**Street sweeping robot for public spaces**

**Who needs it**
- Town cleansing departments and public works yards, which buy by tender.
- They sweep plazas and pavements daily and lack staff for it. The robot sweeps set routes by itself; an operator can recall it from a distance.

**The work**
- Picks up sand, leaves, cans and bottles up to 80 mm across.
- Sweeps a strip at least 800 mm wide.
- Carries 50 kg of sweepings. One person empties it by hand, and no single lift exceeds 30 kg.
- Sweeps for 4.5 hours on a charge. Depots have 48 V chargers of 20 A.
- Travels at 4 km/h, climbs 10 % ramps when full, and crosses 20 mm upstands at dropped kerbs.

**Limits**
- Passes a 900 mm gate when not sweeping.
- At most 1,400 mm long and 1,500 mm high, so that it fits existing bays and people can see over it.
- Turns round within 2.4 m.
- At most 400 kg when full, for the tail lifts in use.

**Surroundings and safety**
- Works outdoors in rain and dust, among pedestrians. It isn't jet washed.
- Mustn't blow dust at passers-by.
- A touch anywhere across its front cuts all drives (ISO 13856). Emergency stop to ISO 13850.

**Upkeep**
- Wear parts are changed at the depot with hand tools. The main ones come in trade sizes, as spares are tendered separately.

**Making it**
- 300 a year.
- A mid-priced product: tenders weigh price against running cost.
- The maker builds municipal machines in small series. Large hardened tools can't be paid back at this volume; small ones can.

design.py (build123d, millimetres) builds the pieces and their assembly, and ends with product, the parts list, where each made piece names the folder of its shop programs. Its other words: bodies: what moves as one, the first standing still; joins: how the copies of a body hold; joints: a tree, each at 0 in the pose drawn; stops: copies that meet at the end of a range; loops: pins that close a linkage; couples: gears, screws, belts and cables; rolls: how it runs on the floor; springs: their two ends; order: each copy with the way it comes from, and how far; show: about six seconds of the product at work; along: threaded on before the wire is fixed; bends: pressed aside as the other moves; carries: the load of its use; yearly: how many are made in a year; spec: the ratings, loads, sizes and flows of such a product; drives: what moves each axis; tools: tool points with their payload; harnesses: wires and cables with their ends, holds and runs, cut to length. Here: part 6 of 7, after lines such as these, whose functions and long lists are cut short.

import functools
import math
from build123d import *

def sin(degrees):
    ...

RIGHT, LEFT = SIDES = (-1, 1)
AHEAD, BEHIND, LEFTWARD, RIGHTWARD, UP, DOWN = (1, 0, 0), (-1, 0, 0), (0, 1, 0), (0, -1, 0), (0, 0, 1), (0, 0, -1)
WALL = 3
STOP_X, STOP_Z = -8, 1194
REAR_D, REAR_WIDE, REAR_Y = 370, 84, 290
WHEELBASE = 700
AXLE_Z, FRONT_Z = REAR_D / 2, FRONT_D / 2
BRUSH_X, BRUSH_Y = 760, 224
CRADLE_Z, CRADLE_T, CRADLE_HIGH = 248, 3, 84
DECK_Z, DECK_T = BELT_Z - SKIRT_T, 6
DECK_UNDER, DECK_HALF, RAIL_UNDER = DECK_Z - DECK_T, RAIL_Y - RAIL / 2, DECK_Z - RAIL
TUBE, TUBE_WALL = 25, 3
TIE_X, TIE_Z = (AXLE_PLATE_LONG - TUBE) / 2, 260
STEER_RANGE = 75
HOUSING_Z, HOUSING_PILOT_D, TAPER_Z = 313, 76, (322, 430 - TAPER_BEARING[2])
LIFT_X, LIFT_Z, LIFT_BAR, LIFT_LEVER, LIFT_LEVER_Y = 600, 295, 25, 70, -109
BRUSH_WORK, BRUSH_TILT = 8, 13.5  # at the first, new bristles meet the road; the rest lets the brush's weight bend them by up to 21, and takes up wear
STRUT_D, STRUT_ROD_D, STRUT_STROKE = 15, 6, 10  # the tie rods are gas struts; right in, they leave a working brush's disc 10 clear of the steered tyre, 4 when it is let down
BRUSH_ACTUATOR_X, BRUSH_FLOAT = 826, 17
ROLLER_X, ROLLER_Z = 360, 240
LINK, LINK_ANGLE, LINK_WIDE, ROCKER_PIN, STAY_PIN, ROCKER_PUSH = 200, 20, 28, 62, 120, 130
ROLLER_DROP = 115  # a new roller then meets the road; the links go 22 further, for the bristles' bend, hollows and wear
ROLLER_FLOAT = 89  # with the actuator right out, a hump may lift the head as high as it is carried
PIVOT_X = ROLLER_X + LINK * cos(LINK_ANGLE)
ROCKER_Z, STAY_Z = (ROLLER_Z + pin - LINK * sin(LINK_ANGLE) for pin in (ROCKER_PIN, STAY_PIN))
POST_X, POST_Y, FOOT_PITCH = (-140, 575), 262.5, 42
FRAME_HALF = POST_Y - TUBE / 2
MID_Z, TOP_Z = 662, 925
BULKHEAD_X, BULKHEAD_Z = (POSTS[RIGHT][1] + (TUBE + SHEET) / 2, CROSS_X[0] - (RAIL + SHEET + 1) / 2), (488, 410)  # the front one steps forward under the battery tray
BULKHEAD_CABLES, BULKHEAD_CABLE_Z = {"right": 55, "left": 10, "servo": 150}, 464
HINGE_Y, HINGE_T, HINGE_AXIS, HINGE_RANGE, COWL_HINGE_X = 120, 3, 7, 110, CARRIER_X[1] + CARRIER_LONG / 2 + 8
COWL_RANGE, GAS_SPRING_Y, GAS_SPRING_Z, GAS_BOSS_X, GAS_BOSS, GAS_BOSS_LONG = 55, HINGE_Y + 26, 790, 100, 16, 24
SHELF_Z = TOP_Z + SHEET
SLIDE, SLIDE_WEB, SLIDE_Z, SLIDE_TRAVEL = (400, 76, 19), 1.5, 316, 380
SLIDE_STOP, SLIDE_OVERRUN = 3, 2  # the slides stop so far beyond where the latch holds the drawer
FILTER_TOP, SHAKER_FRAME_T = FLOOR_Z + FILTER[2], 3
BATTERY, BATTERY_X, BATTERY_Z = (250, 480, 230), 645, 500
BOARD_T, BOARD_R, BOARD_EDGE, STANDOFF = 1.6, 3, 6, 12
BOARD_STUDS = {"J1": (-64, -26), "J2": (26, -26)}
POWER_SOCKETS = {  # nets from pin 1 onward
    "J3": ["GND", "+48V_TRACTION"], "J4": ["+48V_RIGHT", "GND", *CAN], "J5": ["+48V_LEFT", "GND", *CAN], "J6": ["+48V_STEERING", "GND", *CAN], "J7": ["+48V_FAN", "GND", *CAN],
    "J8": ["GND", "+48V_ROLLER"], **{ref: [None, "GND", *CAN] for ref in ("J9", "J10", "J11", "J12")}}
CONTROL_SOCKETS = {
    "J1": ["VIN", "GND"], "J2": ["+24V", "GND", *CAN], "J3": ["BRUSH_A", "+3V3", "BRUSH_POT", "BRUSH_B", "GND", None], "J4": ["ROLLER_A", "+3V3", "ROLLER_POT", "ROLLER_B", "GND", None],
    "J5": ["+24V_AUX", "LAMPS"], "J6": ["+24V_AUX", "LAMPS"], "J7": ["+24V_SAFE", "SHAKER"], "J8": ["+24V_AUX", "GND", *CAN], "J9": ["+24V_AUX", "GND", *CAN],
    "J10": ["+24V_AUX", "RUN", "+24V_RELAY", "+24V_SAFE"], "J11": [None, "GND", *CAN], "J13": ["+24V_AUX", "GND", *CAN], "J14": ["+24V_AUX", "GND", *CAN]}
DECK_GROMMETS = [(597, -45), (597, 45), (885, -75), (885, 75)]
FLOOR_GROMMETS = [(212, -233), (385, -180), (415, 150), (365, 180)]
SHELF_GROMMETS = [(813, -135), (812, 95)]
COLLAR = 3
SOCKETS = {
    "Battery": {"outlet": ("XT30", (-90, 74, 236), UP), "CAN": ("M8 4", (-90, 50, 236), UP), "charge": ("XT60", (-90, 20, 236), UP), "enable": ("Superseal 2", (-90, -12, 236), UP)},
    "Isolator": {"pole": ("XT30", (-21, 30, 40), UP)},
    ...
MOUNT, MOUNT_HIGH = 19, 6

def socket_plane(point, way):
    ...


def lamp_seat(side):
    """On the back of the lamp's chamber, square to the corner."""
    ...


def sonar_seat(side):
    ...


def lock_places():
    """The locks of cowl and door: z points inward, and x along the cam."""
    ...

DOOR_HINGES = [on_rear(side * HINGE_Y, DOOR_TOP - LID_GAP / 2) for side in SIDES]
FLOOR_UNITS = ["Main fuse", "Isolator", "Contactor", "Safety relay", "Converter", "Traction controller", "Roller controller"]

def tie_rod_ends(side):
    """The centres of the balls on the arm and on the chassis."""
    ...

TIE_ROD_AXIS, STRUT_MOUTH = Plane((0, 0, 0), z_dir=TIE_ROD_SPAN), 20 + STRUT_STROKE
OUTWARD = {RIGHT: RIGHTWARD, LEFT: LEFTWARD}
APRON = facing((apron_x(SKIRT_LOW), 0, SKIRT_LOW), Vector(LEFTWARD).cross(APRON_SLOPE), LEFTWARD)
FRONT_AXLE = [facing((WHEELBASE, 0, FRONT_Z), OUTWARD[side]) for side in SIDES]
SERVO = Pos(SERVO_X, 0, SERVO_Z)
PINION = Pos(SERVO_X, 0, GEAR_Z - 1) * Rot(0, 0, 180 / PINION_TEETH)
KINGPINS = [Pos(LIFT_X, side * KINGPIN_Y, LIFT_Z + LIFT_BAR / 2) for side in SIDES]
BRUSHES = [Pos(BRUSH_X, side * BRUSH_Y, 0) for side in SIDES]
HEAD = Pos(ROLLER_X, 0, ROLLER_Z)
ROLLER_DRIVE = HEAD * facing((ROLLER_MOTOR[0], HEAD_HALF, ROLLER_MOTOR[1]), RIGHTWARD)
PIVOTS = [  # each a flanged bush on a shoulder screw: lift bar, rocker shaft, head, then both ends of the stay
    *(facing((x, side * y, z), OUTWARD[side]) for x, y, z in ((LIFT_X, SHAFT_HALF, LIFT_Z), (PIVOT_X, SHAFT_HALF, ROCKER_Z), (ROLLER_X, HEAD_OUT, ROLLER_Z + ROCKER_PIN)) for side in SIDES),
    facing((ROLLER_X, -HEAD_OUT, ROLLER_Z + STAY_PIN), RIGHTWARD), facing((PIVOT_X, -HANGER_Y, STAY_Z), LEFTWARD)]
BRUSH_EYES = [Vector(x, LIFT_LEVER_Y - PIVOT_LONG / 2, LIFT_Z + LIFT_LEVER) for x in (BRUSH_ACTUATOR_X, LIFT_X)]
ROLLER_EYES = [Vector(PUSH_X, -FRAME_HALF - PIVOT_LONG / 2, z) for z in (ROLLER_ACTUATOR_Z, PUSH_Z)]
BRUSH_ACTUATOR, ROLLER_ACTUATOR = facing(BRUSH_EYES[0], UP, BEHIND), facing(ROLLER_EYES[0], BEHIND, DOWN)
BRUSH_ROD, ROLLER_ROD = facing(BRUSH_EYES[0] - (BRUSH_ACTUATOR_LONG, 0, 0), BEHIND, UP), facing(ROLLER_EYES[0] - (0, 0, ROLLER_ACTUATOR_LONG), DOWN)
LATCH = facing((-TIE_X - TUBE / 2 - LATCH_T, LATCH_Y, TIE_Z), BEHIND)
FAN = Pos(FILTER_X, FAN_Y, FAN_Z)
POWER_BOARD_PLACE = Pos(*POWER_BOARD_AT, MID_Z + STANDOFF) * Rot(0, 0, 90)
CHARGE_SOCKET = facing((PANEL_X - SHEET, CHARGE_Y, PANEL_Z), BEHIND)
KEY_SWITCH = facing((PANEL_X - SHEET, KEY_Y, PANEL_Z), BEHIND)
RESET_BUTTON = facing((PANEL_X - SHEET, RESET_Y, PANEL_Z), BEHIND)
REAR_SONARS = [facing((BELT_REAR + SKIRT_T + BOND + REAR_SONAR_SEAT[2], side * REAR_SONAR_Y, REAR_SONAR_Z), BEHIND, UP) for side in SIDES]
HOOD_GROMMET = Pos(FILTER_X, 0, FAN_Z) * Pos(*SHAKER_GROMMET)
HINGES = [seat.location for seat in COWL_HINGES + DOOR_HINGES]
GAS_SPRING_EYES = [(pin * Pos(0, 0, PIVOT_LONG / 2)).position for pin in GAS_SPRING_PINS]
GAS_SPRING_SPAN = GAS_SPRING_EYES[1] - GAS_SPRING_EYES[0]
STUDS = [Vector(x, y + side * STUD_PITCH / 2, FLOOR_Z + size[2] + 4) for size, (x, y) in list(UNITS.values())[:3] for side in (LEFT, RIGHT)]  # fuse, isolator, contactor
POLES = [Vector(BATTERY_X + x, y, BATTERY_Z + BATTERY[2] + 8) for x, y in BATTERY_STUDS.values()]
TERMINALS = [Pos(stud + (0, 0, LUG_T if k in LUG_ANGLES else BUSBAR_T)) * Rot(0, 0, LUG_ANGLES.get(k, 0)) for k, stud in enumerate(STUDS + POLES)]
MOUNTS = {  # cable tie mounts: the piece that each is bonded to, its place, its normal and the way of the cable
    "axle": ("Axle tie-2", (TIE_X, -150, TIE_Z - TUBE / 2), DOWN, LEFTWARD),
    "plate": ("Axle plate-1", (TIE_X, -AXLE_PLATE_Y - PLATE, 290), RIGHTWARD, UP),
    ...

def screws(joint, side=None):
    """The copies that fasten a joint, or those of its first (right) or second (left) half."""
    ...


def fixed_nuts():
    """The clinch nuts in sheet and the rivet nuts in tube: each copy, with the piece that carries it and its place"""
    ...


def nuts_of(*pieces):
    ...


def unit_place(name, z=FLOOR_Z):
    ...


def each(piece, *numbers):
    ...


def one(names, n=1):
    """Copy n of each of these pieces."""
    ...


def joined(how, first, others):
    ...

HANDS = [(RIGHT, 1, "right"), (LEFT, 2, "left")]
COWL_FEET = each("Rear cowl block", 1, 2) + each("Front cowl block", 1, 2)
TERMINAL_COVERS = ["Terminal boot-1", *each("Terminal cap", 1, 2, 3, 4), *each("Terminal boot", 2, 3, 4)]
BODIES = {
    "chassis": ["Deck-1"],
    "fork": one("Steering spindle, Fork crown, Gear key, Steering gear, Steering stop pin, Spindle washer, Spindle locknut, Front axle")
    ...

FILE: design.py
# Welds are MAG, on thin sheet TIG; panels, blocks and brackets are bonded with a toughened methacrylate.
# Tyres are cemented as well as pressed on
JOINS = [
    *joined("weld", "Deck-1", each("Cross member", 1, 2) + each("Steering stop", 1, 2) + ["Bumper-1"]),
    ["Brush actuator lug-1", "Cross member-2", "weld"], ["Roller actuator lug-1", "Right middle rail-1", "weld"],
    ["Gas spring lug-1", "Top cross tube-2", "weld"], ["Gas spring boss-1", "Hinge arm-2", "weld"],
    ["Door keeper-1", "Post-3", "weld"], ["Cowl lock lug-1", "Post-4", "weld"], ["Exhaust duct-1", "Service panel-1", "weld"],
    *joined("weld", "Fork crown-1", each("Fork cheek", 1, 2) + ["Steering spindle-1"]),
    *joined("weld", "Front bulkhead-1", ["Post-2", "Left middle rail-1"]), *joined("weld", "Rear bulkhead-1", each("Post", 1, 3)),
    *joined("weld", "Lift bar-1", ["Lift lever-1"] + each("Arm stop", 1, 2)), ["Rocker boss-1", "Rocker-1", "weld"],
    *joined("press", "Steering housing-1", each("Taper bearing cup", 1, 2) + ["Spindle seal-1"]),
    *joined("press", "Steering spindle-1", each("Taper bearing cone", 1, 2)), ["Steering stop pin-1", "Steering gear-1", "press"],
    *joined("press", "Front rim-1", each("Bearing outer ring", 1, 2) + ["Front tyre-1"]),
    *joined("press", "Stay-1", each("Pivot bush", 7, 8)),
    *joined("press", "Equipment floor-1", each("Standoff", *range(1, 7))), *joined("press", "Electronics shelf-1", each("Standoff", *range(7, 13))),
    *([nut, carrier, "press" if nut.startswith("Clinch") else "crimp"] for nut, (carrier, _) in fixed_nuts().items()),
    *joined("press", "Shaker frame-1", each("Shaker stud", 1, 2)), *joined("press", "Equipment floor-1", each("Filter pin", *range(1, 7))),
    ["Bearing circlip-1", "Bearing housing-2", "snap"],
    ["Neck seal-1", "Chute hood-1", "glue"], *joined("glue", "Chute back-1", one("Mouth gasket, Chute back seal")),
    *joined("glue", "Hopper gasket-1", one("Equipment floor, Hopper seal plate")), ["Filter gasket-1", "Filter hood-1", "glue"],
    *joined("glue", "Roof-1", each("Rear roof block", 1, 2) + each("Front roof block", 1, 2) + one("Pedestal, Antenna cover, Roof seal, Door seal")),
    *joined("rests", "Hopper drawer-1", each("Hopper", 1, 2)), ["Lidar seal-1", "Pedestal-1", "glue"], ["Exhaust gasket-1", "Fan housing-1", "glue"],
    *([cover, f"Terminal nut-{n}", "press"] for n, cover in enumerate(TERMINAL_COVERS, 1)),
    ["Satellite antenna-1", "Antenna cover-1", "glue"], *([f"Tie mount-{n}", carrier, "glue"] for n, (carrier, *_) in enumerate(MOUNTS.values(), 1)),
    *joined("glue", "Nose-1", each("Sill bracket", 5, 6) + one("Nose window, Nose seal")),
    *joined("glue", "Cowl-1", COWL_FEET + ["Cowl catch block-1"] + each("Visor window", 1, 2)),
    *joined("glue", "Door-1", each("Door rib", 1, 2) + ["Door catch block-1", "Exhaust gasket-2", "Door bay seal-1"]),
    *joined("glue", "Bumper-1", each("Sonar bezel", 1, 2) + ["Contact pad-1"])]

ROLLER_STROKE = 2 * ROCKER_PUSH * sin(LINK_ANGLE)
BRUSH_STROKE = LIFT_LEVER * sin(BRUSH_TILT)
ROLLER_WORK = LINK_ANGLE + math.degrees(math.asin(ROLLER_DROP / LINK - sin(LINK_ANGLE)))
BRUSHES_DOWN = {"brush actuator stroke": BRUSH_STROKE, "brush lift": BRUSH_WORK}


def hinge(name, on, moves, at, axis=LEFTWARD, **more):
    return {"name": name, "type": "hinge", "on": on, "moves": moves, "at": list(at), "axis": axis, **more}


def slide(name, on, moves, at, axis, travel, **more):
    return {"name": name, "type": "slide", "on": on, "moves": moves, "at": list(at), "axis": list(axis), "range": [0, travel], **more}


def hinge_pin(place):
    return (place * Pos(0, 0, HINGE_AXIS)).position


COWL_PIN = hinge_pin(HINGES[1])
GAS_SPRING_STROKE = (COWL_PIN + (GAS_SPRING_EYES[1] - COWL_PIN).rotate(Axis.Y, -COWL_RANGE) - GAS_SPRING_EYES[0]).length - GAS_SPRING_SPAN.length
JOINTS = [
    # With the brushes tucked in, the steered wheel bends their bristles aside; bristles are drawn rigid
    hinge("steering", "chassis", "fork", (WHEELBASE, 0, TAPER_Z[0]), UP, range=[-STEER_RANGE, STEER_RANGE]),
    hinge("steering pinion", "chassis", "pinion", SERVO.position, UP),
    hinge("front wheel", "fork", "front wheel", FRONT_AXLE[0].position),
    hinge("brush lift", "chassis", "lift bar", (LIFT_X, 0, LIFT_Z), range=[0, BRUSH_TILT], after={"brush actuator stroke": BRUSH_STROKE}),
    hinge("brush actuator eye", "chassis", "brush actuator", BRUSH_EYES[0]),
    slide("brush actuator stroke", "brush actuator", "brush actuator rod", BRUSH_ROD.position, AHEAD, BRUSH_STROKE),
    slide("brush float", "brush actuator rod", "brush float bush", BRUSH_EYES[1], BEHIND, BRUSH_FLOAT, after={"brush actuator stroke": BRUSH_STROKE}),
    hinge("roller lift", "chassis", "rockers", (PIVOT_X, 0, ROCKER_Z), RIGHTWARD, range=[0, 2 * LINK_ANGLE], after={"roller actuator stroke": ROLLER_STROKE}),
    hinge("head pivot", "rockers", "head", (ROLLER_X, 0, ROLLER_Z + ROCKER_PIN)),
    hinge("stay pivot", "chassis", "stay", PIVOTS[7].position),
    hinge("roller actuator eye", "chassis", "roller actuator", ROLLER_EYES[0]),
    slide("roller actuator stroke", "roller actuator", "roller actuator rod", ROLLER_ROD.position, DOWN, ROLLER_STROKE),
    slide("roller float", "roller actuator rod", "roller float bush", ROLLER_EYES[1], UP, ROLLER_FLOAT, after={"roller actuator stroke": ROLLER_STROKE}),
    hinge("roller", "head", "roller", HEAD.position, RIGHTWARD),
    hinge("roller motor", "head", "motor pulley", ROLLER_DRIVE.position, RIGHTWARD),
    hinge("fan", "chassis", "impeller", FAN.position, DOWN),
    # It is the gas spring that holds the cowl open; the friction of both hinges steadies it
    hinge("cowl", "chassis", "cowl", hinge_pin(HINGES[0]), RIGHTWARD, range=[0, COWL_RANGE], holds_by=["Hinge fixed leaf-1", "Hinge moving leaf-1"]),
    hinge("gas spring eye", "chassis", "gas spring rod", GAS_SPRING_EYES[0]),
    slide("gas spring stroke", "gas spring rod", "gas spring", GAS_SPRING_EYES[1], GAS_SPRING_SPAN.normalized(), GAS_SPRING_STROKE),
    hinge("door", "chassis", "door", hinge_pin(HINGES[2]), range=[0, HINGE_RANGE], holds_by=["Hinge fixed leaf-3", "Hinge moving leaf-3"]),
    *(hinge(f"{lid} lock", lid, f"{lid} lock", lock.position, list(-lock.z_axis.direction), range=[0, 90], holds_by=one("Lock body, Lock plug", n))
      for n, (lid, lock) in enumerate(zip(("cowl", "door"), lock_places()), 1)),
    hinge("hopper latch", "chassis", "latch", LATCH.position, AHEAD, holds_by=["Latch wave washer-1", "Hopper latch-1"]),
    slide("hopper", "chassis", "drawer", (0, 0, SLIDE_Z), BEHIND, SLIDE_TRAVEL, range=[-SLIDE_OVERRUN, SLIDE_TRAVEL], after={"door": HINGE_RANGE, "hopper latch": 90})]
LOOPS = [
    {"between": ["brush float bush", "lift bar"], "at": list(BRUSH_EYES[1]), "axis": LEFTWARD},
    {"between": ["roller float bush", "rockers"], "at": list(ROLLER_EYES[1]), "axis": LEFTWARD},
    {"between": ["gas spring", "cowl"], "at": list(GAS_SPRING_EYES[1]), "axis": LEFTWARD},
    {"between": ["stay", "head"], "at": list(PIVOTS[6].position), "axis": LEFTWARD}]
# On its three wheels it tips at 2.9 m/s2 sideways. The controller keeps to a third of that, by limiting the speed with the steering angle:
# 1.36 m/s up to 20 degrees, 0.8 m/s at 45 and 0.3 m/s at 75. It reverses at 0.3 m/s, with the buzzer sounding.
DRIVES = [
    {"joint": "steering", "by": one("Steering servo, Steering servo shaft"), "rated": 60, "peak": 120, "speed": 90},
    {"joint": "brush actuator stroke", "by": one("Brush actuator, Brush actuator rod"), "rated": 500, "peak": 600, "speed": 15},
    {"joint": "roller actuator stroke", "by": one("Roller actuator, Roller actuator rod"), "rated": 1000, "peak": 1200, "speed": 15},
    {"joint": "roller", "by": one("Roller motor, Roller motor shaft"), "rated": 10, "peak": 15, "speed": 3000},
    {"joint": "fan", "by": one("Fan housing, Fan impeller"), "rated": 0.5, "peak": 1, "speed": 18000}]

for side, n, hand in HANDS:
    posts = each("Cover post", *range(3 * n - 2, 3 * n + 1))
    bushes, tabs, shims = (each(piece, 2 * n - 1, 2 * n) for piece in ("Kingpin bush", "Arm tab", "Cradle shim"))
    arm, shell, lamp_housing = (f"{hand.title()} {piece}-1" for piece in ("brush arm", "shell", "lamp housing"))
    BODIES |= {
        f"{hand} wheel": one("Half shaft, Hub key, Rear hub, Hub washer, Hub nut, Wheel disc, Rear rim, Rear tyre, Wheel cover", n) + posts + screws("wheels", side) + screws("covers", side),
        f"{hand} arm": [arm, f"Ball stud-{2 * n - 1}"] + one("Arm sleeve, Brush cradle, Brush motor", n) + bushes + tabs + shims
        + screws("cradles", side) + screws("brush motors", side) + nuts_of(arm, *tabs),
        f"{hand} tie rod": one("Tie rod", n), f"{hand} tie rod piston": one("Tie rod piston", n),
        f"{hand} brush": one("Brush motor shaft, Brush hub, Brush pin, Side brush", n) + screws("brushes", side)}
    JOINS += [
        *joined("weld", f"Side rail-{n}", each("Cross member", 1, 2) + one("Axle plate, Tie rod lug", n)),
        *joined("weld", f"Axle tie-{n}", each("Axle plate", 1, 2)),
        [f"Hanger-{n}", "Cross member-1", "weld"], [f"Spring lug-{n}", f"{hand.title()} middle rail-1", "weld"], [f"Spring boss-{n}", f"Head side-{n}", "weld"],
        [f"Apron lug-{n}", f"Hanger-{n}", "weld"], [f"{hand.title()} chute seal-1", f"Chute side-{n}", "glue"], [f"Rear sonar seat-{n}", f"{hand.title()} skirt-1", "glue"],
        *(join for k in (2 * n - 1, 2 * n) for join in joined("weld", f"Post-{k}", [f"Post foot-{k}", f"{hand.title()} middle rail-1", f"Top rail-{n}"])),
        *joined("weld", f"Top rail-{n}", each("Top cross tube", 1, 2)),
        *joined("weld", f"Wheel disc-{n}", posts + one("Rear rim", n)),
        *joined("weld", f"Head side-{n}", one("Head front, Head back")), *joined("weld", f"Chute side-{n}", one("Chute back, Chute hood")),
        [f"Rocker-{n}", "Rocker shaft-1", "weld"], *joined("weld", arm, tabs + [f"Arm sleeve-{n}"]),
        [f"Rear tyre-{n}", f"Rear rim-{n}", "press"], [f"Brush pin-{n}", f"Brush hub-{n}", "press"],
        [f"Bearing inner ring-{n + 2}", "Roller shaft-1", "press"], [f"Pivot bush-{n + 4}", f"Rocker-{n}", "press"],
        *joined("press", f"Hanger-{n}", each("Pivot bush", n, n + 2)), *joined("press", f"Arm sleeve-{n}", bushes),
        *joined("glue", shell, each("Sill bracket", 2 * n - 1, 2 * n) + each("Eaves bracket", 2 * n - 1, 2 * n) + one("Vent duct, Side camera", n) + [lamp_housing]),
        *joined("glue", shell, [f"{hand.title()} {seal} seal-1" for seal in ("shell", "cowl", "bay")]),
        *joined("glue", lamp_housing, [f"{hand.title()} lens-1", f"Lamp-{n}"]), [f"Vent mat-{n}", f"Vent duct-{n}", "glue"]]
    JOINTS += [
        hinge(f"{hand} wheel", "chassis", f"{hand} wheel", (0, side * REAR_Y, AXLE_Z)),
        hinge(f"{hand} brush swing", "lift bar", f"{hand} arm", KINGPINS[n - 1].position, (0, 0, side)),
        {"name": f"{hand} tie rod", "type": "ball", "on": "chassis", "moves": f"{hand} tie rod", "at": list(tie_rod_ends(side)[1]), "axis": UP, "range": [-15, 15]},
        slide(f"{hand} brush yield", f"{hand} tie rod", f"{hand} tie rod piston", tie_rod_ends(side)[0], TIE_ROD_AXIS.z_dir, STRUT_STROKE,
              after=BRUSHES_DOWN, holds_by=one("Tie rod, Tie rod piston", n)),
        hinge(f"{hand} brush", f"{hand} arm", f"{hand} brush", (BRUSH_X, side * BRUSH_Y, CRADLE_Z), (0, 0, -side))]
    LOOPS.append({"between": [f"{hand} tie rod piston", f"{hand} arm"], "type": "ball", "at": list(tie_rod_ends(side)[0]), "axis": UP})
    DRIVES += [
        {"joint": f"{hand} wheel", "by": ["Transaxle-1", f"Half shaft-{n}"], "rated": 46, "peak": 115, "speed": 420, "brake": True, "with": f"{HANDS[2 - n][2]} wheel"},
        {"joint": f"{hand} brush", "by": one("Brush motor, Brush motor shaft", n), "rated": 6, "peak": 12, "speed": 600}]


# ---------------------------------------------------------------- Order of assembly

def put(what, way=UP, travel=40):
    return {"put": [what] if isinstance(what, str) else what, "from": list(way), "travel": travel}


def lead(what, *moves):
    """A piece that comes in by several moves, given from its place outward."""
    return {"put": [what] if isinstance(what, str) else what, "path": [list(move) for move in moves]}


def group(name, first, *steps):
    return {"group": name, "steps": [{"put": [first] if isinstance(first, str) else first}, *steps]}


def mounts_on(*pieces):
    return [put(f"Tie mount-{n}", normal, 80) for n, (carrier, _, normal, _) in enumerate(MOUNTS.values(), 1) if carrier.startswith(pieces)]


def nuts_in(*pieces):
    return [put(nut, fixed_nuts()[nut][1].z_axis.direction, 15) for nut in nuts_of(*pieces)]


def bearing(n):
    return one("Bearing inner ring, Bearing outer ring", n)


def lock_steps(n):
    inward = lock_places()[n - 1].z_axis.direction
    return [put(one("Lock body, Lock plug", n), -inward), *(put(what, inward) for what in (*one("Lock nut, Lock cam", n), screws("lock cams")[n - 1]))]


def chassis_steps():
    yield {"put": ["Deck-1"]}
    yield from (put(each("Cross member", 1, 2), DOWN), put(each("Steering stop", 1, 2)), put("Side rail-1", RIGHTWARD, 80), put("Side rail-2", LEFTWARD, 80))
    yield put(each("Hanger", 1, 2) + each("Tie rod lug", 1, 2) + ["Brush actuator lug-1"], DOWN)
    yield from (put("Apron lug-1", RIGHTWARD), put("Apron lug-2", LEFTWARD))
    yield group("axle frame", "Axle plate-1", put(each("Axle tie", 1, 2), LEFTWARD), put("Axle plate-2", LEFTWARD, 100))
    yield from (put("@axle frame", DOWN), put("Bumper-1", AHEAD, 130))
    for side, n, _ in HANDS:
        yield put(each("Pivot bush", n, n + 2), OUTWARD[-side])
    yield from (put(each("Deck grommet", 1, 2, 3, 4)), *nuts_in("Side rail"), *mounts_on("Deck", "Axle", "Side rail", "Cross member"))
    for side, n, hand in HANDS:
        inward = -sonar_seat(side).z_dir
        yield group(f"{hand} sonar", f"Sonar bezel-{n}", put(f"Ultrasonic sensor-{n}", inward), put(screws("sonars", side), inward))
        yield put(f"@{hand} sonar", DOWN, 120)
    yield put("Contact pad-1", AHEAD, 100)
    yield put(["Transaxle-1"] + each("Half shaft", 1, 2), DOWN, 120)
    yield put(screws("transaxle"), UP, 220)
    for side, n, _ in HANDS:
        yield put(f"Hub key-{n}", AHEAD)
        yield from (put(copy, OUTWARD[side], 90) for copy in one("Rear hub, Hub washer, Hub nut", n))

def steering_steps():
    yield group("fork", "Fork crown-1", put("Steering spindle-1"), put(each("Fork cheek", 1, 2), DOWN))
    yield group("front wheel", "Front rim-1", put("Front tyre-1", LEFTWARD, 90), put(bearing(1), RIGHTWARD), put("Front axle-1", LEFTWARD, 100), put(bearing(2), LEFTWARD, 50),
                put("Axle spacer-1", RIGHTWARD), put("Axle spacer-2", LEFTWARD))
    yield group("steering head", "Steering housing-1", put(one("Taper bearing cup, Taper bearing cone"), DOWN), put("Spindle seal-1", DOWN), put("@fork", DOWN, 200),
                put(one("Taper bearing cup, Taper bearing cone", 2), UP, 90), put("@front wheel", DOWN, 180),
                put(screws("front axle", RIGHT), RIGHTWARD), put(screws("front axle", LEFT), LEFTWARD))
    yield from (put("@steering head", DOWN, 200), put(screws("housing")), put("Gear key-1", AHEAD))
    yield group("steering gear", "Steering gear-1", put("Steering stop pin-1", DOWN))
    yield from (put("@steering gear", UP, 70), put("Spindle washer-1"), put("Spindle locknut-1"))
    yield group("steering drive", "Servo bracket-1", put(one("Steering servo, Steering servo shaft")), put(screws("servo"), DOWN, 60), put("Motor key-1", PINION.x_axis.direction, 15),
                put("Steering pinion-1", DOWN, 50), put("Motor shaft washer-1", DOWN), put(screws("pinion"), DOWN))
    yield from (put("@steering drive", UP, 70), put(screws("servo bracket")), put("Gear guard-1", UP, 70), put(screws("gear guard")))


def roller_steps():
    ends = [(BEHIND, "Rear flap-1", RIGHT, 1), (AHEAD, "Front flap-1", LEFT, 2)]
    yield group("rockers", "Rocker shaft-1", put("Rocker-1", RIGHTWARD), put("Rocker-2", LEFTWARD), put("Rocker boss-1", RIGHTWARD), put("Pivot bush-5", LEFTWARD), put("Pivot bush-6", RIGHTWARD))
    yield from (group(wall.lower(), f"{wall}-1", *nuts_in(wall)) for wall in ("Head front", "Head back"))
    yield group(
        "head", "Head side-1", put("@head front", LEFTWARD), put("@head back", LEFTWARD), put("Head side-2", LEFTWARD),
        put("Spring boss-1", RIGHTWARD), put("Spring boss-2", LEFTWARD), put("Roller shaft-1", LEFTWARD, 520),
        *(put(what, OUTWARD[side], 60) for side, n, _ in HANDS for what in (f"Bearing housing-{n}", screws("bearing housings", side), bearing(n + 2))),
        put("Bearing circlip-1", LEFTWARD), put("Pulley spacer-1", LEFTWARD),
        lead(one("Roller motor, Roller motor shaft"), (0, -60, 0), (120, 0, 0)), put(screws("roller motor"), LEFTWARD), put(["Roller key-1", "Motor key-2"], AHEAD),
        put(one("Roller pulley, Motor pulley"), LEFTWARD), {"put": ["Toothed belt-1"], "in_place": "wound"},  # the endless belt slides on with its pulleys
        put("Motor shaft washer-2", LEFTWARD), put(screws("motor pulley"), LEFTWARD),
        *(put(what, OUTWARD[side]) for side, n, _ in HANDS for what in (f"Roller washer-{n}", screws("roller ends", side))),
        *(put(what, OUTWARD[side]) for side, n, _ in HANDS for what in (f"Side flap-{n}", f"Short clamp strip-{n}", screws("side flaps", side))),
        *(put(what, way) for way, rubber, half, n in ends for what in (rubber, f"Long clamp strip-{n}", screws("end flaps", half))),
        put("@rockers", AHEAD, 200), put("Pivot screw-5", RIGHTWARD), put("Pivot screw-6", LEFTWARD),
        put("Jam nut-1", LEFTWARD, 15), put("Jam nut-2", RIGHTWARD, 15),
        *(put(what, LEFTWARD, 50) for what in (each("Guard post", 1, 2), "Belt guard-1", screws("belt guard"))))
    yield group("stay", "Stay-1", put("Pivot bush-7", LEFTWARD), put("Pivot bush-8", RIGHTWARD))
    yield from (put("@stay", LEFTWARD), put("Pivot screw-8", LEFTWARD), put("@head", DOWN, 550), put(each("Pivot screw", 3, 7), RIGHTWARD), put("Pivot screw-4", LEFTWARD))
    yield from (put("Jam nut-3", LEFTWARD, 15), put("Jam nut-4", RIGHTWARD, 15))
    yield lead("Roller brush half-2", (0, 0, -200)) | {"turn": {"at": list(HEAD.position), "axis": LEFTWARD, "angle": 180}}
    yield from (put(screws("roller halves", LEFT), UP, 300), put("Roller brush half-1", DOWN, 140), put(screws("roller halves", RIGHT), DOWN, 130))


def brush_steps():
    for _, n, hand in HANDS:
        yield from (group(f"tab {k}", f"Arm tab-{k}", *nuts_in(f"Arm tab-{k}")) for k in (2 * n - 1, 2 * n))
        yield group(f"{hand} arm", f"{hand.title()} brush arm-1", *nuts_in(f"{hand.title()} brush arm"), *(put(what, DOWN) for what in (f"Arm sleeve-{n}", f"@tab {2 * n - 1}", f"@tab {2 * n}")),
                    put(f"Kingpin bush-{2 * n - 1}", DOWN), put(f"Kingpin bush-{2 * n}"))
    yield group("brush frame", "Lift bar-1", put(["Lift lever-1"] + each("Arm stop", 1, 2)), put("@right arm"), put("@left arm"), put(each("Kingpin", 1, 2), UP, 130))
    yield from (lead("@brush frame", (0, 0, -45), (50, 0, 0), (0, 0, -200)), put("Pivot screw-1", RIGHTWARD), put("Pivot screw-2", LEFTWARD))
    for side, n, hand in HANDS:  # the studs are screwed in first, and the rod is snapped onto them
        yield lead(one("Tie rod, Tie rod piston", n) + each("Ball stud", 2 * n - 1, 2 * n), (0, 0, 10), (30, 0, 0), (0, -side * 105, 0), (0, 0, -250))
        bolts = screws("cradles", side)
        yield group(f"{hand} cradle", f"Brush cradle-{n}", put(one("Brush motor, Brush motor shaft", n), UP, 160), put(screws("brush motors", side), DOWN))
        yield from (put(f"@{hand} cradle", DOWN, 200), lead(each("Cradle shim", 2 * n - 1, 2 * n), (-45, 0, 0), (0, 0, -200)), put(bolts[:2], RIGHTWARD), put(bolts[2:], LEFTWARD))
    yield group("brush actuator", one("Brush actuator, Brush actuator rod"), put("Brush float link-1", BEHIND), put("Float bush-1", RIGHTWARD))
    yield from (lead("@brush actuator", (0, -14, 0), (0, 0, -42), (60, 0, 0), (0, 0, -220)), lead(each("Eye screw", 1, 2), (0, -36, 0), (45, 0, 0), (0, 0, -250)))
    yield put(each("Jam nut", 5, 6), LEFTWARD, 15)


def dust_steps():
    yield group("chute hood", "Chute hood-1", *nuts_in("Chute hood"))
    yield group("chute", "Chute side-1", put("Chute back-1", LEFTWARD), put("@chute hood", LEFTWARD), put("Chute side-2", LEFTWARD), put("Neck seal-1", AHEAD), put("Mouth gasket-1", BEHIND),
                put("Chute back seal-1", BEHIND), put("Right chute seal-1", RIGHTWARD), put("Left chute seal-1", LEFTWARD), *mounts_on("Chute side"))
    yield group("roller actuator", one("Roller actuator, Roller actuator rod"), put("Roller float link-1", DOWN), put("Float bush-2", RIGHTWARD))
    yield group("upper frame", "Top rail-1", put(each("Top cross tube", 1, 2), LEFTWARD), put("Top rail-2", LEFTWARD), put(each("Post", 1, 2, 3, 4), DOWN),
                put("Right middle rail-1", RIGHTWARD), put("Left middle rail-1", LEFTWARD), put("Gas spring lug-1", DOWN),
                put("Door keeper-1", RIGHTWARD), put("Cowl lock lug-1", AHEAD), put("Cowl lock pin-1", LEFTWARD),
                put(each("Post foot", 1, 2, 3, 4), DOWN), put(one("Roller actuator lug, Spring lug"), LEFTWARD), put("Spring lug-2", RIGHTWARD),
                put("Rear bulkhead-1", BEHIND, 60), lead("Front bulkhead-1", (0, -600, 0)), put(each("Bulkhead grommet", 1, 2, 3), AHEAD),
                put("@roller actuator", DOWN, 250), put("Eye screw-3", RIGHTWARD), put("Jam nut-7", LEFTWARD, 15),
                *nuts_in("Right middle rail", "Left middle rail", "Top", "Post"), *mounts_on("Top rail", "Top cross tube", "Front bulkhead"))
    yield group("equipment floor", "Equipment floor-1", put(each("Standoff", *range(1, 7)) + each("Filter pin", *range(1, 7)), DOWN), put("Hopper gasket-1", DOWN),
                put("Hopper seal plate-1", DOWN), put(each("Floor grommet", 1, 2, 3, 4)), *nuts_in("Equipment floor"), *mounts_on("Equipment floor"))
    yield group("tray", "Battery tray-1", *nuts_in("Battery tray"), *mounts_on("Battery tray"))
    yield from (put("@chute", UP, 450), put("@upper frame", UP, 500), put(screws("posts")), put("Eye screw-4", RIGHTWARD))
    yield from (lead("@tray", (0, 0, 240), (450, 0, 0)), put(screws("tray")))
    for side, n, _ in HANDS:
        yield from (lead(f"Balance spring-{n}", (0, -side * 3, 0), (0, 0, -400)), put(each("Eye screw", n + 6, n + 8), OUTWARD[side]), put(f"Jam nut-{n + 8}", OUTWARD[-side], 15))
    yield from hopper_steps()
    yield from (lead("@equipment floor", (0, 0, 25), (0, 600, 0)), put(screws("floor") + screws("chute")))
    yield group("shaker frame", "Shaker frame-1", put(each("Shaker stud", 1, 2), DOWN), put("Shaker-1"), put(each("Shaker nut", 1, 2)))
    yield group("filter hood", "Filter hood-1", put("Filter gasket-1", DOWN), put("Hood grommet-1"), put(one("Fan housing, Fan impeller")), put(screws("fan"), DOWN, 80),
                put("Exhaust gasket-1", BEHIND))
    yield from (put(each("Hood post", 1, 2, 3, 4)), put(each("Hood spring", 1, 2) + each("Frame rest", 1, 2), UP, 80), put("Panel filter-1", BEHIND, 420))
    yield from (put("@shaker frame", UP, 250), put("@filter hood", UP, 250), put(each("Hood washer", 1, 2, 3, 4)), put(screws("hood") + each("Star knob", 1, 2), UP, 80))


def electric_steps():
    yield from (put([f"{name}-1" for name in FLOOR_UNITS]), put(screws("units")), put(each("Busbar", 1, 2)), put("Power board-1"))
    yield put(screws("power board") + each("Stud guard post", 1, 2, 3))
    yield group("camera mast", "Camera mast-1", put(each("Front camera", 1, 2) + ["Depth camera-1"], AHEAD), put(screws("cameras"), BEHIND), *mounts_on("Camera mast"))
    yield group("shelf", "Electronics shelf-1", *nuts_in("Electronics shelf"), put(each("Standoff", *range(7, 13)), DOWN), put(each("Shelf grommet", 1, 2)), put(one("Computer, Control board")),
                put(screws("computer") + screws("control board")), *mounts_on("Electronics shelf"))
    yield from (put("@shelf"), put(screws("shelf")), lead("@camera mast", (0, 0, 5), (130, 0, 0)), put(screws("camera mast")), put(screws("shelf front"), AHEAD))
    yield group("service panel", "Service panel-1", put("Exhaust duct-1", BEHIND, 60), *nuts_in("Service panel"),
                put(one("Key switch, Reset button"), BEHIND, 60), put(each("Panel nut", 2, 3), AHEAD, 60))
    yield from (put(what, BEHIND, 50) for what in ("@service panel", screws("service panel"), "Charge socket-1", screws("charge socket")))
    yield group("lidar", one("Lidar base, Lidar window, Lidar cap"), put(each("Lidar post", 1, 2, 3), DOWN))
    for n, carrier in enumerate(("Lidar carrier", "Hinge carrier"), len(SHELF_GROMMETS) + 1):
        yield from (group(carrier.lower(), f"{carrier}-1", *nuts_in(carrier), put(f"Shelf grommet-{n}"), *mounts_on(carrier)), put(f"@{carrier.lower()}"))
    yield from (lead("Battery-1", (-11, 0, 0), (0, -600, 0)), put(screws("battery"), UP, 280))
    yield from (put(screws("carriers")), put("@lidar"), put(screws("lidar"), DOWN))
    yield from (put(what) for what in (each("Terminal nut", *range(1, 9)), TERMINAL_COVERS, "Stud guard-1", screws("stud guard")))


def body_steps():
    for side, n, hand in HANDS:
        yield group(f"{hand} hinge arm", f"Hinge arm-{n}", *[put("Gas spring boss-1", DOWN)] * (side == LEFT), *nuts_in(f"Hinge arm-{n}"),
                    put(one("Hinge fixed leaf, Hinge moving leaf", n)), put(screws("hinge arms", side)),
                    put(one("Rear cowl block, Front cowl block", n)), put(screws("cowl")[n - 1::2], DOWN))
        yield from (put(f"@{hand} hinge arm", UP, 120), put(screws("cowl hinges", side)))
    yield from (lead(one("Gas spring, Gas spring rod"), (0, 30, 0), (-45, 0, 0), (0, 0, 400)), lead(each("Eye screw", 5, 6), (0, 40, 0), (-45, 0, 0), (0, 200, 0)), put("Jam nut-8", RIGHTWARD, 15))
    yield group("nose", "Nose-1", put(each("Sill bracket", 5, 6) + ["Nose seal-1"], BEHIND), put("Nose window-1", AHEAD))
    yield from (lead("@nose", (12, 0, 0), (0, 0, 4), (100, 0, 0)), put(screws("nose")))
    for side, n, hand in HANDS:
        out, inward, corner = OUTWARD[side], OUTWARD[-side], lamp_seat(side).z_dir
        yield group(f"{hand} skirt", f"{hand.title()} skirt-1", *(put(what, AHEAD) for what in (f"Rear sonar seat-{n}", f"Ultrasonic sensor-{n + 2}", screws("rear sonars", side))))
        yield from (lead(f"@{hand} skirt", (-8, 0, 0), (0, side * 140, 0)), put(screws("skirts", side)))
        yield group(f"{hand} wheel", f"Rear rim-{n}", put(f"Wheel disc-{n}", out, 50), put(each("Cover post", *range(3 * n - 2, 3 * n + 1)), out), put(f"Rear tyre-{n}", out, 90))
        yield from (put(what, out, 100) for what in (f"@{hand} wheel", screws("wheels", side), f"Wheel cover-{n}", screws("covers", side)))
        yield group(f"{hand} shell", f"{hand.title()} shell-1",
                    put(each("Sill bracket", 2 * n - 1, 2 * n) + each("Eaves bracket", 2 * n - 1, 2 * n) + one("Vent duct, Side camera", n), inward, 100), put(f"Vent mat-{n}", inward, 100),
                    put(f"{hand.title()} shell seal-1", (1, -side, -1), 100), put(f"{hand.title()} bay seal-1", (1, -side, 0), 60),
                    put(f"{hand.title()} lamp housing-1", -corner, 60), put(f"Lamp-{n}", corner, 60), put(f"{hand.title()} lens-1", corner),
                    put(f"{hand.title()} cowl seal-1", (-1, -side, 1)))
        yield from (lead(f"@{hand} shell", (-1, side, 0), (0, 0, 3), (-8, side * 40, 0), (0, side * 140, 0)), lead(screws("sills")[2 * n - 1], (0, 0, 150), (0, -side * 35, 0), (0, 0, 400)))
        yield from (lead(screws("sills")[2 * n - 2], (0, 0, 20), (0, -side * 80, 0), (-400, 0, 0)), lead(screws("eaves", side), (0, 0, 20), (0, -side * 70, 0), (0, 0, 400)))
    yield group("pedestal", "Pedestal-1", put("Emergency stop button-1", UP, 80), put("Panel nut-1", DOWN, 60))
    yield group("antenna", "Antenna cover-1", put("Satellite antenna-1", DOWN, 60))
    yield group("roof", "Roof-1", put(each("Rear roof block", 1, 2) + each("Front roof block", 1, 2), DOWN), put(one("Roof seal, Door seal"), DOWN, 90),
                put("@pedestal", UP, 80), put("@antenna"))
    yield from (put("@roof", UP, 300), lead(screws("roof"), (0, 0, -70), (-520, 0, 0)), put("Lidar seal-1", UP, 110))
    yield group("cowl", "Cowl-1", put(each("Visor window", 1, 2), AHEAD), *lock_steps(1),
                *(put(what, BEHIND) for what in ("Cowl catch block-1", "Catch magnet-1", screws("magnets", RIGHT))))
    yield put("@cowl", (1, 0, 1), 500)  # bonded onto its blocks in place, which sets its gaps


def door_steps():
    rear = DOOR_HINGES[0].z_dir
    yield group("door", "Door-1", put(each("Door rib", 1, 2) + ["Door catch block-1", "Exhaust gasket-2", "Door bay seal-1"], AHEAD),
                put("Catch magnet-2", AHEAD), put(screws("magnets", LEFT), AHEAD),
                *(put(one("Hinge fixed leaf, Hinge moving leaf", n), rear) for n in (3, 4)), put(screws("door"), rear), *lock_steps(2))
    yield from (put("@door", BEHIND, 120), put(screws("door hinges"), rear))


def hopper_steps():
    for side, n, _ in HANDS:
        yield from (put(what, OUTWARD[-side]) for what in (f"Slide rail-{n}", screws("slides", side)))
    yield group("drawer", "Hopper drawer-1", put("Hopper handle-1", BEHIND), put(screws("handle"), AHEAD),
                *(step for side, n, _ in HANDS for step in (put(f"Slide runner-{n}", OUTWARD[side]), put(screws("drawer", side), OUTWARD[-side]))),
                lead(each("Hopper", 1, 2), (4, 0, 0), (0, 0, 120)))
    yield put("@drawer", BEHIND, 470)
    yield from (put("Hopper latch-1", BEHIND), put("Latch wave washer-1", BEHIND), put(screws("latch"), BEHIND, 50), put("Latch nut-1", AHEAD, 15))


def broom_steps():
    yield from (lead("Apron-1", (6, 0, -4), (-30, 0, -46), (0, 0, -250)), put(screws("apron"), APRON.z_axis.direction))
    for side, n, hand in HANDS:
        yield group(f"{hand} broom", f"Side brush-{n}", put(f"Brush hub-{n}"), put(screws("brushes", side)))
        yield from (lead(f"@{hand} broom", (0, 0, -32), (200, side * 300, 0)), put(f"Brush pin-{n}", AHEAD))


ORDER = [*chassis_steps(), *brush_steps(), *steering_steps(), *roller_steps(), *dust_steps(), *electric_steps(), *body_steps(), *door_steps(), *broom_steps()]


# ---------------------------------------------------------------- Wiring
# The key switch behind the door wakes the battery, and with it both rails (harness Charge).
# 48 V, 50 A fuse: battery, main fuse, busbar, isolator, busbar, contactor, Power board. Its fused outlets feed
#   J3, 25 A: traction controller, which drives the transaxle's motor and brake and reads its encoder (harness Transaxle)
#   J8, 15 A: roller controller, which drives the roller motor and reads its Hall sensors (Roller motor)
#   J4, J5, 5 A: brush motors (Right brush, Left brush); J6, 7.5 A: steering servo (Steering); J7, 7.5 A: fan (Fan). Each has its drive and encoder built in.
# 24 V, 7.5 A fuse: the battery's fused outlet, the isolator's second pole, converter, Control board (Logic supply). It feeds
#   J2: computer, which powers lidar, cameras and antenna; J5, J6: lamps, and the warning buzzer on the board, on low-side switches
#   J8, J9, J13, J14: front and rear ultrasonic sensors; J10: safety relay.
# 24 V safe, 4 A fuse: out through J10 and the safety relay's second contact, and back to the board (Right side). It alone feeds
#   J3, J4: lift actuators on DRV8871 bridges, with their potentiometers; J7: shaker on a low-side switch.
# The safety relay holds the contactor's coil and the safe rail: when it drops, every drive is cut, and the brake falls in. Three things drop it:
#   the stop button (Right side), the bumper's contact pad (Bumper), and the control board, which opens the relay's return RUN when the computer's heartbeat fails.
# The relay pulls in again only by the reset button behind the door, and only if the contactor's mirror contact shows that it has opened.
# One CAN bus at 250 kbit/s joins boards, battery, computer, drives and ultrasonic sensors. CAN_H and CAN_L are everywhere a twisted pair in a screen of its own,
# whose drain goes to GND at the board. The drops are 2 m at most and 10 m in all; at this rate 6 m and 78 m are allowed (IEC 62026-3).
# The operator loads routes, starts, recalls and drives the robot, and reads charge and faults, on a tablet over 4G or Wi-Fi (Roof). The computer's service port lies under the cowl.

COLOURS = ["brown", "blue", "white", "black", "grey", "pink", "violet", "orange"]
PHASES, HALL = ["U", "V", "W"], ["+5V", "GND", "HALL_A", "HALL_B", "HALL_C"]
TAIL_LENGTHS = {"p1/p2": 150, "p2/p3": 98, "p3/tail": 215, "tail/sonar": 110}
FREE_LENGTHS = {  # between plugs, holds and breakouts
    "Battery plus": {"a/b": 73},
    "Battery minus": {"a/b": 190},
    "Contactor lead": {"a/b": 68},
    "Traction controller feed": {"outlet/supply": 125},
    "Traction controller bus": {"tap/bus": 145},
    "Roller controller feed": {"outlet/supply": 170},
    "Roller controller bus": {"tap/bus": 175},
    "Transaxle": {"signals/y": 160, "phases/y": 100, "y/chute": 100, "chute/rail": 210, "rail/plate": 130, "plate/axle": 170, "axle/motor": 260, "axle/encoder": 255},
    "Roller motor": {"phases/y": 140, "y/signals": 135, "y/loop": 310, "loop/motor": 440, "loop/encoder": 445},
    "Steering": {"J6/rear": 465, "rear/wall": 175, "wall/middle": 98, "middle/front": 125, "front/servo": 305},
    "Right brush": {"J4/rear": 495, "rear/wall": 198, "wall/arm": 210, "arm/motor": 255},
    "Left brush": {"J5/rear": 530, "rear/wall": 195, "wall/arm": 145, "arm/motor": 255},
    "Fan": {"J7/fan": 355},
    "Charge": {"t1/t2": 110, "t2/t3": 108, "t3/t4": 148, "t4/t5": 125, "t5/outer": 190, "outer/inner": 120,
               "inner/battery": 195, "inner/enable": 200, "socket/t1": 155, "key/t1": 190, "J14/t5": 285, "t1/p1": 250, **TAIL_LENGTHS},
    "Logic supply": {"floor/tube": 325, "floor/battery": 270, "floor/in": 225, "floor/out": 245, "floor/tap": 190, "floor/link": 180, "tube/J1": 145,
                     "tube/J11": 155, "outlet/floor": 255, "floor/pole": 270},
    "Contactor coil": {"relay/coil": 90},
    "Bumper": {"relay/tube": 200, "tube/shelf": 175, "shelf/mast": 450, "mast/pad": 245},
    "Right side": {"J4/s1": 130, "s1/J7": 125, "s1/J10": 150, "s1/s2": 135, "s2/t1": 170, "t1/t2": 135, "t1/relay": 225, "t1/actuator": 465,
                   "t2/contacts": 230, "t3/carrier": 350, "t2/t3": 220, "t3/hood": 225, "carrier/button": 155, "hood/shaker": 80,
                   "J13/s1": 165, "t2/start": 245, "t3/t4": 180, "t4/reset": 150, "t4/p1": 250, **TAIL_LENGTHS},
    "Front": {"high/low": 220, "low/actuator": 340, "J3/y": 95, "J5/y": 110, "J6/y": 110, "J8/y": 105, "J9/y": 105, "high/right lamp": 325,
              "high/left lamp": 290, "y/high": 220, "low/right tie": 290, "low/left tie": 290, "left tie/left sonar": 95, "right tie/right sonar": 95},
    "Computer": {"J2/computer": 190},
    "Upper camera": {"port/camera": 95},
    "Lower cameras": {"port 1/y1": 47, "y1/port 2": 47, "y1/y2": 40, "y2/lower": 165, "y2/mast": 190, "mast/depth": 275},
    "Right camera": {"port/rail": 185, "rail/camera": 220},
    "Left camera": {"port/rail": 390, "rail/camera": 220},
    "Roof": {"port/front": 305, "front/receiver": 315, "front/antenna": 195, "front/modem": 320, "front/aerial": 190, "front/rear": 375, "rear/lidar": 215}}


def plug(copy, place, key, unit=None, **more):
    kind, *spot = SOCKETS[unit or copy.rsplit("-", 1)[0]][key]
    mouth = Plane(place * socket_plane(*spot).offset(COLLAR).location)
    return {"on": copy, "by": kind, "at": list(mouth.origin), "out": list(mouth.z_dir), "row": list(mouth.x_dir), **more}


def on_floor(unit, key, **more):
    return plug(f"{unit}-1", unit_place(unit), key, **more)


def on_battery(key):
    return plug("Battery-1", Pos(BATTERY_X, 0, BATTERY_Z), key)


def on_computer(key):
    return plug("Computer-1", unit_place("Computer", SHELF_Z), key)


def power(ref, **more):
    return {"board": "Power board-1", "ref": ref, "out": UP, "keyed": "labelled", **more}


def control(ref, **more):
    return {"board": "Control board-1", "ref": ref, "out": UP, "keyed": "labelled", **more}


def ring_lug(copy, k):
    return {"on": copy, "by": "ring M8", "at": list((STUDS + POLES)[k]), "out": list(TERMINALS[k].x_axis.direction), "row": UP}


def board_lug(ref):
    return power(ref, by="ring M5", at=list((POWER_BOARD_PLACE * Pos(*BOARD_STUDS[ref], BOARD_T + 6)).position), out=AHEAD, row=UP)


def mount(name, bundle):
    """A bundle of that diameter, tied to a mount."""
    _, point, normal, along = MOUNTS[name]
    return {"tie": f"Tie mount-{list(MOUNTS).index(name) + 1}", "at": list(Vector(point) + Vector(normal) * (MOUNT_HIGH + bundle / 2)), "along": along}


def top_rail(side, x, bundle):
    """A bundle tied to the inside of a top rail."""
    return {"tie": f"Top rail-{SIDES.index(side) + 1}", "at": [x, side * (FRAME_HALF - bundle / 2), TOP_Z - TUBE / 2], "along": AHEAD}


def tail_holds(side, hand):
    """The ties of a rear ultrasonic sensor's cable: down the outside of the rear post, and under the axle plate."""
    return {"tail": mount(f"{hand} tail", 5), **{f"p{n}": {"tie": f"Post-{2 + side}", "at": [POST_X[0], side * (POST_Y + TUBE / 2 + 2.5), z], "along": DOWN} for n, z in enumerate((760, 615, 520), 1)}}


def tail_run(side, start):
    return [start, [-75, side * 250, 885], [-125, side * 280, 850], "p1", "p2", "p3", [-195, side * 285, 462], [-232, side * 285, 410], "tail", [-150, side * 270, 358], "sonar"]


def cable(kind, first, second, nets, amps=0, pins=None):
    """Pin to pin, unless pins gives those of the second end. The cores that feed a load carry the amps."""
    used = [(net, n) for n, net in enumerate(nets, 1) if net]
    feeds = lambda net: net.startswith(("+24V", "+48V", "VIN", "GND", "BRAKE")) or net in (*PHASES, "LAMPS", "SHAKER", "BRUSH_A", "BRUSH_B", "ROLLER_A", "ROLLER_B")
    return {"kind": kind, "from": first, "to": second,
            "cores": [[net, str(n), str(pins[k] if pins else n), COLOURS[k], amps if amps and feeds(net) else 0.02] for k, (net, n) in enumerate(used)]}


def bus_cable(size, first, second, nets, amps=0, robot=False):
    """A CAN pair, with the supply's pair or a ground core."""
    return cable(f"{sum(map(bool, nets))}x{size} screened twisted-pair {'robot ' * robot}cable", first, second, nets, amps)


def pair(size, first, second, plus, amps):
    """Two wires between XT plugs, whose pin 1 is minus."""
    return [[net, f"{first}.{n}", f"{second}.{n}", f"{size} {colour}", amps] for n, net, colour in ((1, "GND", "black"), (2, plus, "red"))]


def usb(first, second, amps=0.2):
    return {"kind": "USB cable", "d": 3.6, "from": first, "to": second, "amps": amps}


def measured(name, way):
    """A run with its free lengths written in."""
    stops, lengths = [stop for stop in way if isinstance(stop, str)], FREE_LENGTHS[name]
    after = {a: [lengths.get(f"{a}/{b}", lengths.get(f"{b}/{a}", 0))] for a, b in zip(stops, stops[1:])}
    return [item for stop in way for item in (stop, *(after.get(stop, []) if isinstance(stop, str) else []))]


def harness(name, ends, runs, holds=None, wires=(), cables=()):
    runs = [run | {"via": measured(name, run["via"])} if isinstance(run, dict) else measured(name, run) for run in runs]
    # All are laid before the panels go on; the plugs of units that a panel carries go in with that panel
    return {"name": name, "after": screws("lidar")[-1], "ends": ends, "holds": holds or {}, "runs": runs, "wires": list(wires), "cables": list(cables)}


def bulkhead_holds(name):
    n, y = list(BULKHEAD_CABLES).index(name) + 1, BULKHEAD_CABLES[name]
    return {"rear": mount(f"bulkhead {name}", 7), "wall": {"by": f"Bulkhead grommet-{n}", "at": [BULKHEAD_X[1], y, BULKHEAD_CABLE_Z], "along": AHEAD}}


def forward_run(ref, name, y, lane):
    """From the power board down through the floor, in its lane of the grommet, and on through the front bulkhead."""
    grommet = Vector(*FLOOR_GROMMETS[2], MID_Z) + Vector(*lane)
    return [ref, [355, y, 770], [385 + lane[0], 40, 775], [grommet.X - 3, grommet.Y - 10, 730], list(grommet), "rear", [470, BULKHEAD_CABLES[name], 490], "wall"]


def battery_cable(name, first, second, net, colour, *way):
    return harness(name, {"a": first, "b": second}, [["a", *way, "b"]], wires=[[net, "a.1", "b.1", f"16 mm2 silicone {colour}", 41]])


def controller_feed(unit, outlet, tap, amps):
    return harness(f"{unit} feed", {"outlet": power(outlet), "supply": on_floor(unit, "supply")}, [{"via": ["outlet", "supply"], "cover": "twisted"}],
                   wires=pair("AWG12 silicone", "outlet", "supply", POWER_SOCKETS[outlet][1], amps)), \
        harness(f"{unit} bus", {"tap": power(tap), "bus": on_floor(unit, "CAN")}, [["tap", "bus"]], cables=[bus_cable(0.25, "tap", "bus", POWER_SOCKETS[tap])])


HARNESSES = [
    battery_cable("Battery plus", ring_lug("Battery-1", 6), ring_lug("Main fuse-1", 0), "BATTERY", "red"),
    battery_cable("Battery minus", ring_lug("Battery-1", 7), board_lug("J2"), "GND", "black", [505, -22, 725], [470, -14, 692]),
    battery_cable("Contactor lead", ring_lug("Contactor-1", 5), board_lug("J1"), "+48V", "red"),
    *controller_feed("Traction controller", "J3", "J9", 17),
    *controller_feed("Roller controller", "J8", "J12", 12.5),
    harness("Transaxle",
            {"phases": on_floor("Traction controller", "motor"), "signals": on_floor("Traction controller", "encoder"),
             **{key: plug("Transaxle-1", Pos(0, 0, AXLE_Z), key) for key in ("motor", "encoder")}},
            [["phases", "y"], ["signals", [245, -205, 775], "y"], {"via": ["y", [*FLOOR_GROMMETS[0], MID_Z], "chute", [224, -246, 540], "rail", [212, -258, 355], "plate", [TIE_X, -246, 235], [TIE_X, -210, 218], "axle"], "cover": "braid"},
             {"via": ["axle", [140, -98, 232], "motor"], "cover": "braid"}, ["axle", [140, -72, 236], "encoder"]],
            {"y": {"at": [*FLOOR_GROMMETS[0], 705], "along": DOWN}, **{name: mount(name, 13) for name in ("chute", "rail", "plate", "axle")}},
            [[net, f"phases.{n}", f"motor.{n}", f"AWG12 silicone {COLOURS[n - 1]}", 18] for n, net in enumerate(PHASES, 1)],
            [cable("8x0.25 screened cable", "signals", "encoder", ["+5V", "0V", "ENCODER_A", "ENCODER_B", "ENCODER_Z", "TEMPERATURE", "BRAKE+", "BRAKE-"], 0.5)]),
    harness("Roller motor",
            {"phases": on_floor("Roller controller", "motor"), "signals": on_floor("Roller controller", "encoder"), **{key: plug("Roller motor-1", ROLLER_DRIVE, key) for key in ("motor", "encoder")}},
            [["phases", "y"], ["signals", "y"], ["y", [*FLOOR_GROMMETS[3], MID_Z], [385, 120, 615], "loop"],
             ["loop", [444, -200, 540], "motor"], ["loop", [470, -200, 540], "encoder"]],
            {"y": {"at": [*FLOOR_GROMMETS[3], 705], "along": DOWN}, "loop": mount("roller loop", 12)},
            cables=[cable("3x2.5 robot cable", "phases", "motor", PHASES, 12), cable("5x0.14 screened robot cable", "signals", "encoder", HALL)]),
    harness("Steering", {"J6": power("J6"), "servo": plug("Steering servo-1", SERVO, "supply")},
            [[*forward_run("J6", "servo", -20, (0, 5)), "middle", "front", [815, 162, 490], [825, 165, 540], [815, 145, 650], "servo"]],
            bulkhead_holds("servo") | {"middle": mount("tray middle", 7), "front": mount("tray front", 7)}, cables=[bus_cable(0.75, "J6", "servo", POWER_SOCKETS["J6"], 4.2)]),
    *(harness(f"{hand.title()} brush", {ref: power(ref, fitted_in_place=True), "motor": plug(f"Brush motor-{n}", BRUSHES[n - 1] * Pos(0, 0, CRADLE_Z + CRADLE_T), "supply")},
              [[*forward_run(ref, hand, y, (4.5 * side, -3)), bend, [*DECK_GROMMETS[n - 1], DECK_UNDER + 2], "arm", [612, side * 185, 412], "motor"]],
              bulkhead_holds(hand) | {"arm": mount(f"{hand} brush", 7)}, cables=[bus_cable(0.5, ref, "motor", POWER_SOCKETS[ref], 2, robot=True)])
      for (side, n, hand), ref, y, bend in zip(HANDS, ("J4", "J5"), (-50, -35), ([585, 5, 478], [580, 18, 452]))),  # each lead is threaded up through the grommets before its housing goes on
    harness("Fan", {"J7": power("J7"), "fan": plug("Fan housing-1", FAN, "supply")}, [["J7", [290, 20, 850], "fan"]], cables=[bus_cable(0.75, "J7", "fan", POWER_SOCKETS["J7"], 3.8)]),
    harness("Charge",
            {"socket": plug("Charge socket-1", CHARGE_SOCKET, "back"), "battery": on_battery("charge"), "key": plug("Key switch-1", KEY_SWITCH, "contacts"), "enable": on_battery("enable"),
             "J14": control("J14"), "sonar": plug("Ultrasonic sensor-4", REAR_SONARS[1], "supply")},
            [{"via": ["socket", "t1", "t2", "t3", "t4", "t5", [575, 228, 886], "outer", "inner", "battery"], "cover": "braid"}, ["key", "t1"], ["inner", "enable"],
             ["J14", [640, 185, 965], [545, 228, 935], "t5"], tail_run(LEFT, "t1")],
            {f"t{n}": top_rail(LEFT, x, 12) for n, x in enumerate((0, 105, 208, 352, 470), 1)} | {end: mount(f"charge {end}", 11) for end in ("outer", "inner")} | tail_holds(LEFT, "left"),
            pair("AWG12 silicone", "socket", "battery", "CHARGE", 20),
            [cable("2x0.5 cable", "key", "enable", ["KEY", "ENABLE"]), bus_cable(0.25, "J14", "sonar", CONTROL_SOCKETS["J14"], 0.05)]),
    harness("Logic supply",
            {"outlet": on_battery("outlet"), "battery": on_battery("CAN"), "in": on_floor("Converter", "in", keyed="labelled"), "out": on_floor("Converter", "out"), "pole": on_floor("Isolator", "pole", keyed="labelled"),
             "tap": power("J10"), "link": power("J11"), "J1": control("J1"), "J11": control("J11")},
            [["J1", "tube"], ["J11", "tube"], ["tube", [505, 112, 760], [465, 108, 688], "floor"],
             *([end, [505, y, 780], [470, 104, 692], "floor"] for end, y in (("outlet", 100), ("battery", 85))), ["floor", [350, 108, 720], [400, 92, 785], "pole"],
             *(["floor", [325, y, 740], end] for end, y in (("in", 85), ("out", 75))), *(["floor", [355, y, 735], end] for end, y in (("tap", 60), ("link", 70)))],
            {"tube": mount("cross tube", 10), "floor": mount("floor", 14)},
            [["GND", "outlet.1", "in.1", "AWG16 black", 3.6], ["OUTLET", "outlet.2", "pole.1", "AWG16 red", 3.6], ["+48V_LOGIC", "pole.2", "in.2", "AWG16 orange", 3.6]],
            cables=[cable("2x1 cable", "out", "J1", CONTROL_SOCKETS["J1"], 6.6),
                    bus_cable(0.25, "tap", "battery", POWER_SOCKETS["J10"]), bus_cable(0.25, "link", "J11", POWER_SOCKETS["J11"])]),
    harness("Contactor coil", {"relay": on_floor("Safety relay", "coil"), "coil": on_floor("Contactor", "coil")}, [{"via": ["relay", [487, -155, 735], "coil"], "cover": "twisted"}],
            wires=[[net, f"relay.{n}", f"coil.{n}", f"AWG22 {COLOURS[n - 1]}", 0.2] for n, net in enumerate(("COIL", "GND", "MIRROR_1", "MIRROR_2"), 1)]),
    harness("Bumper", {"relay": on_floor("Safety relay", "pad", keyed="coding pin"), "pad": plug("Contact pad-1", Pos(), "contacts")},
            [["relay", "tube", "shelf", [830, -120, 780], [860, -45, 650], "mast", [*DECK_GROMMETS[2], DECK_Z], "pad"]],
            {"tube": mount("under tube", 5), "shelf": mount("under shelf", 5), "mast": mount("mast pad", 5)},
            cables=[cable("4x0.25 cable", "relay", "pad", ["T11", "T12", "T21", "T22"])]),
    harness("Right side",
            {**{ref: control(ref) for ref in ("J4", "J7", "J10", "J13")}, "relay": on_floor("Safety relay", "control", keyed="coding pin"), "contacts": on_floor("Safety relay", "button", keyed="coding pin"),
             "button": plug("Emergency stop button-1", Pos(STOP_X, 0, STOP_Z), "contacts"), "start": on_floor("Safety relay", "reset"),
             "reset": plug("Reset button-1", RESET_BUTTON, "contacts"), "sonar": plug("Ultrasonic sensor-3", REAR_SONARS[0], "supply"),
             "shaker": plug("Shaker-1", unit_place("Shaker", FILTER_TOP + SHAKER_FRAME_T), "lead"), "actuator": plug("Roller actuator-1", ROLLER_ACTUATOR, "supply", "Actuator")},
            [*([ref, "s1"] for ref in ("J4", "J7", "J10", "J13")), ["s1", "s2", [560, -215, 940], "t1", "t2"], {"via": ["t2", "t3"], "cover": "ties"},
             ["t1", [455, -215, 850], "relay"], ["t1", [400, -200, 820], [*FLOOR_GROMMETS[1], MID_Z], [410, -160, 590], "actuator"], ["t2", "contacts"],
             ["t3", "hood", "shaker"], ["t3", [10, -130, 1050], "carrier", [0, 10, 1085], "button"],
             ["t2", [405, -215, 780], "start"], ["t3", "t4"], ["t4", "reset"], tail_run(RIGHT, "t4")],
            {"s1": mount("shelf middle", 14), "s2": mount("shelf right", 14), "carrier": mount("stop button", 5), **tail_holds(RIGHT, "right"),
             **{f"t{n}": top_rail(RIGHT, x, bundle) for n, (x, bundle) in enumerate(((510, 14), (380, 11), (170, 11), (0, 8)), 1)},
             "hood": {"by": "Hood grommet-1", "at": list(HOOD_GROMMET.position - (0, 0, WALL / 2)), "along": DOWN}},
            cables=[cable("5x0.5 cable", "J4", "actuator", CONTROL_SOCKETS["J4"], 1.9), cable("2x0.5 cable", "J7", "shaker", CONTROL_SOCKETS["J7"], 0.6),
                    cable("4x0.75 cable", "J10", "relay", CONTROL_SOCKETS["J10"], 3.4), cable("4x0.25 cable", "contacts", "button", ["S11", "S12", "S21", "S22"]),
                    cable("2x0.25 cable", "start", "reset", ["S33", "S34"]), bus_cable(0.25, "J13", "sonar", CONTROL_SOCKETS["J13"], 0.05)]),
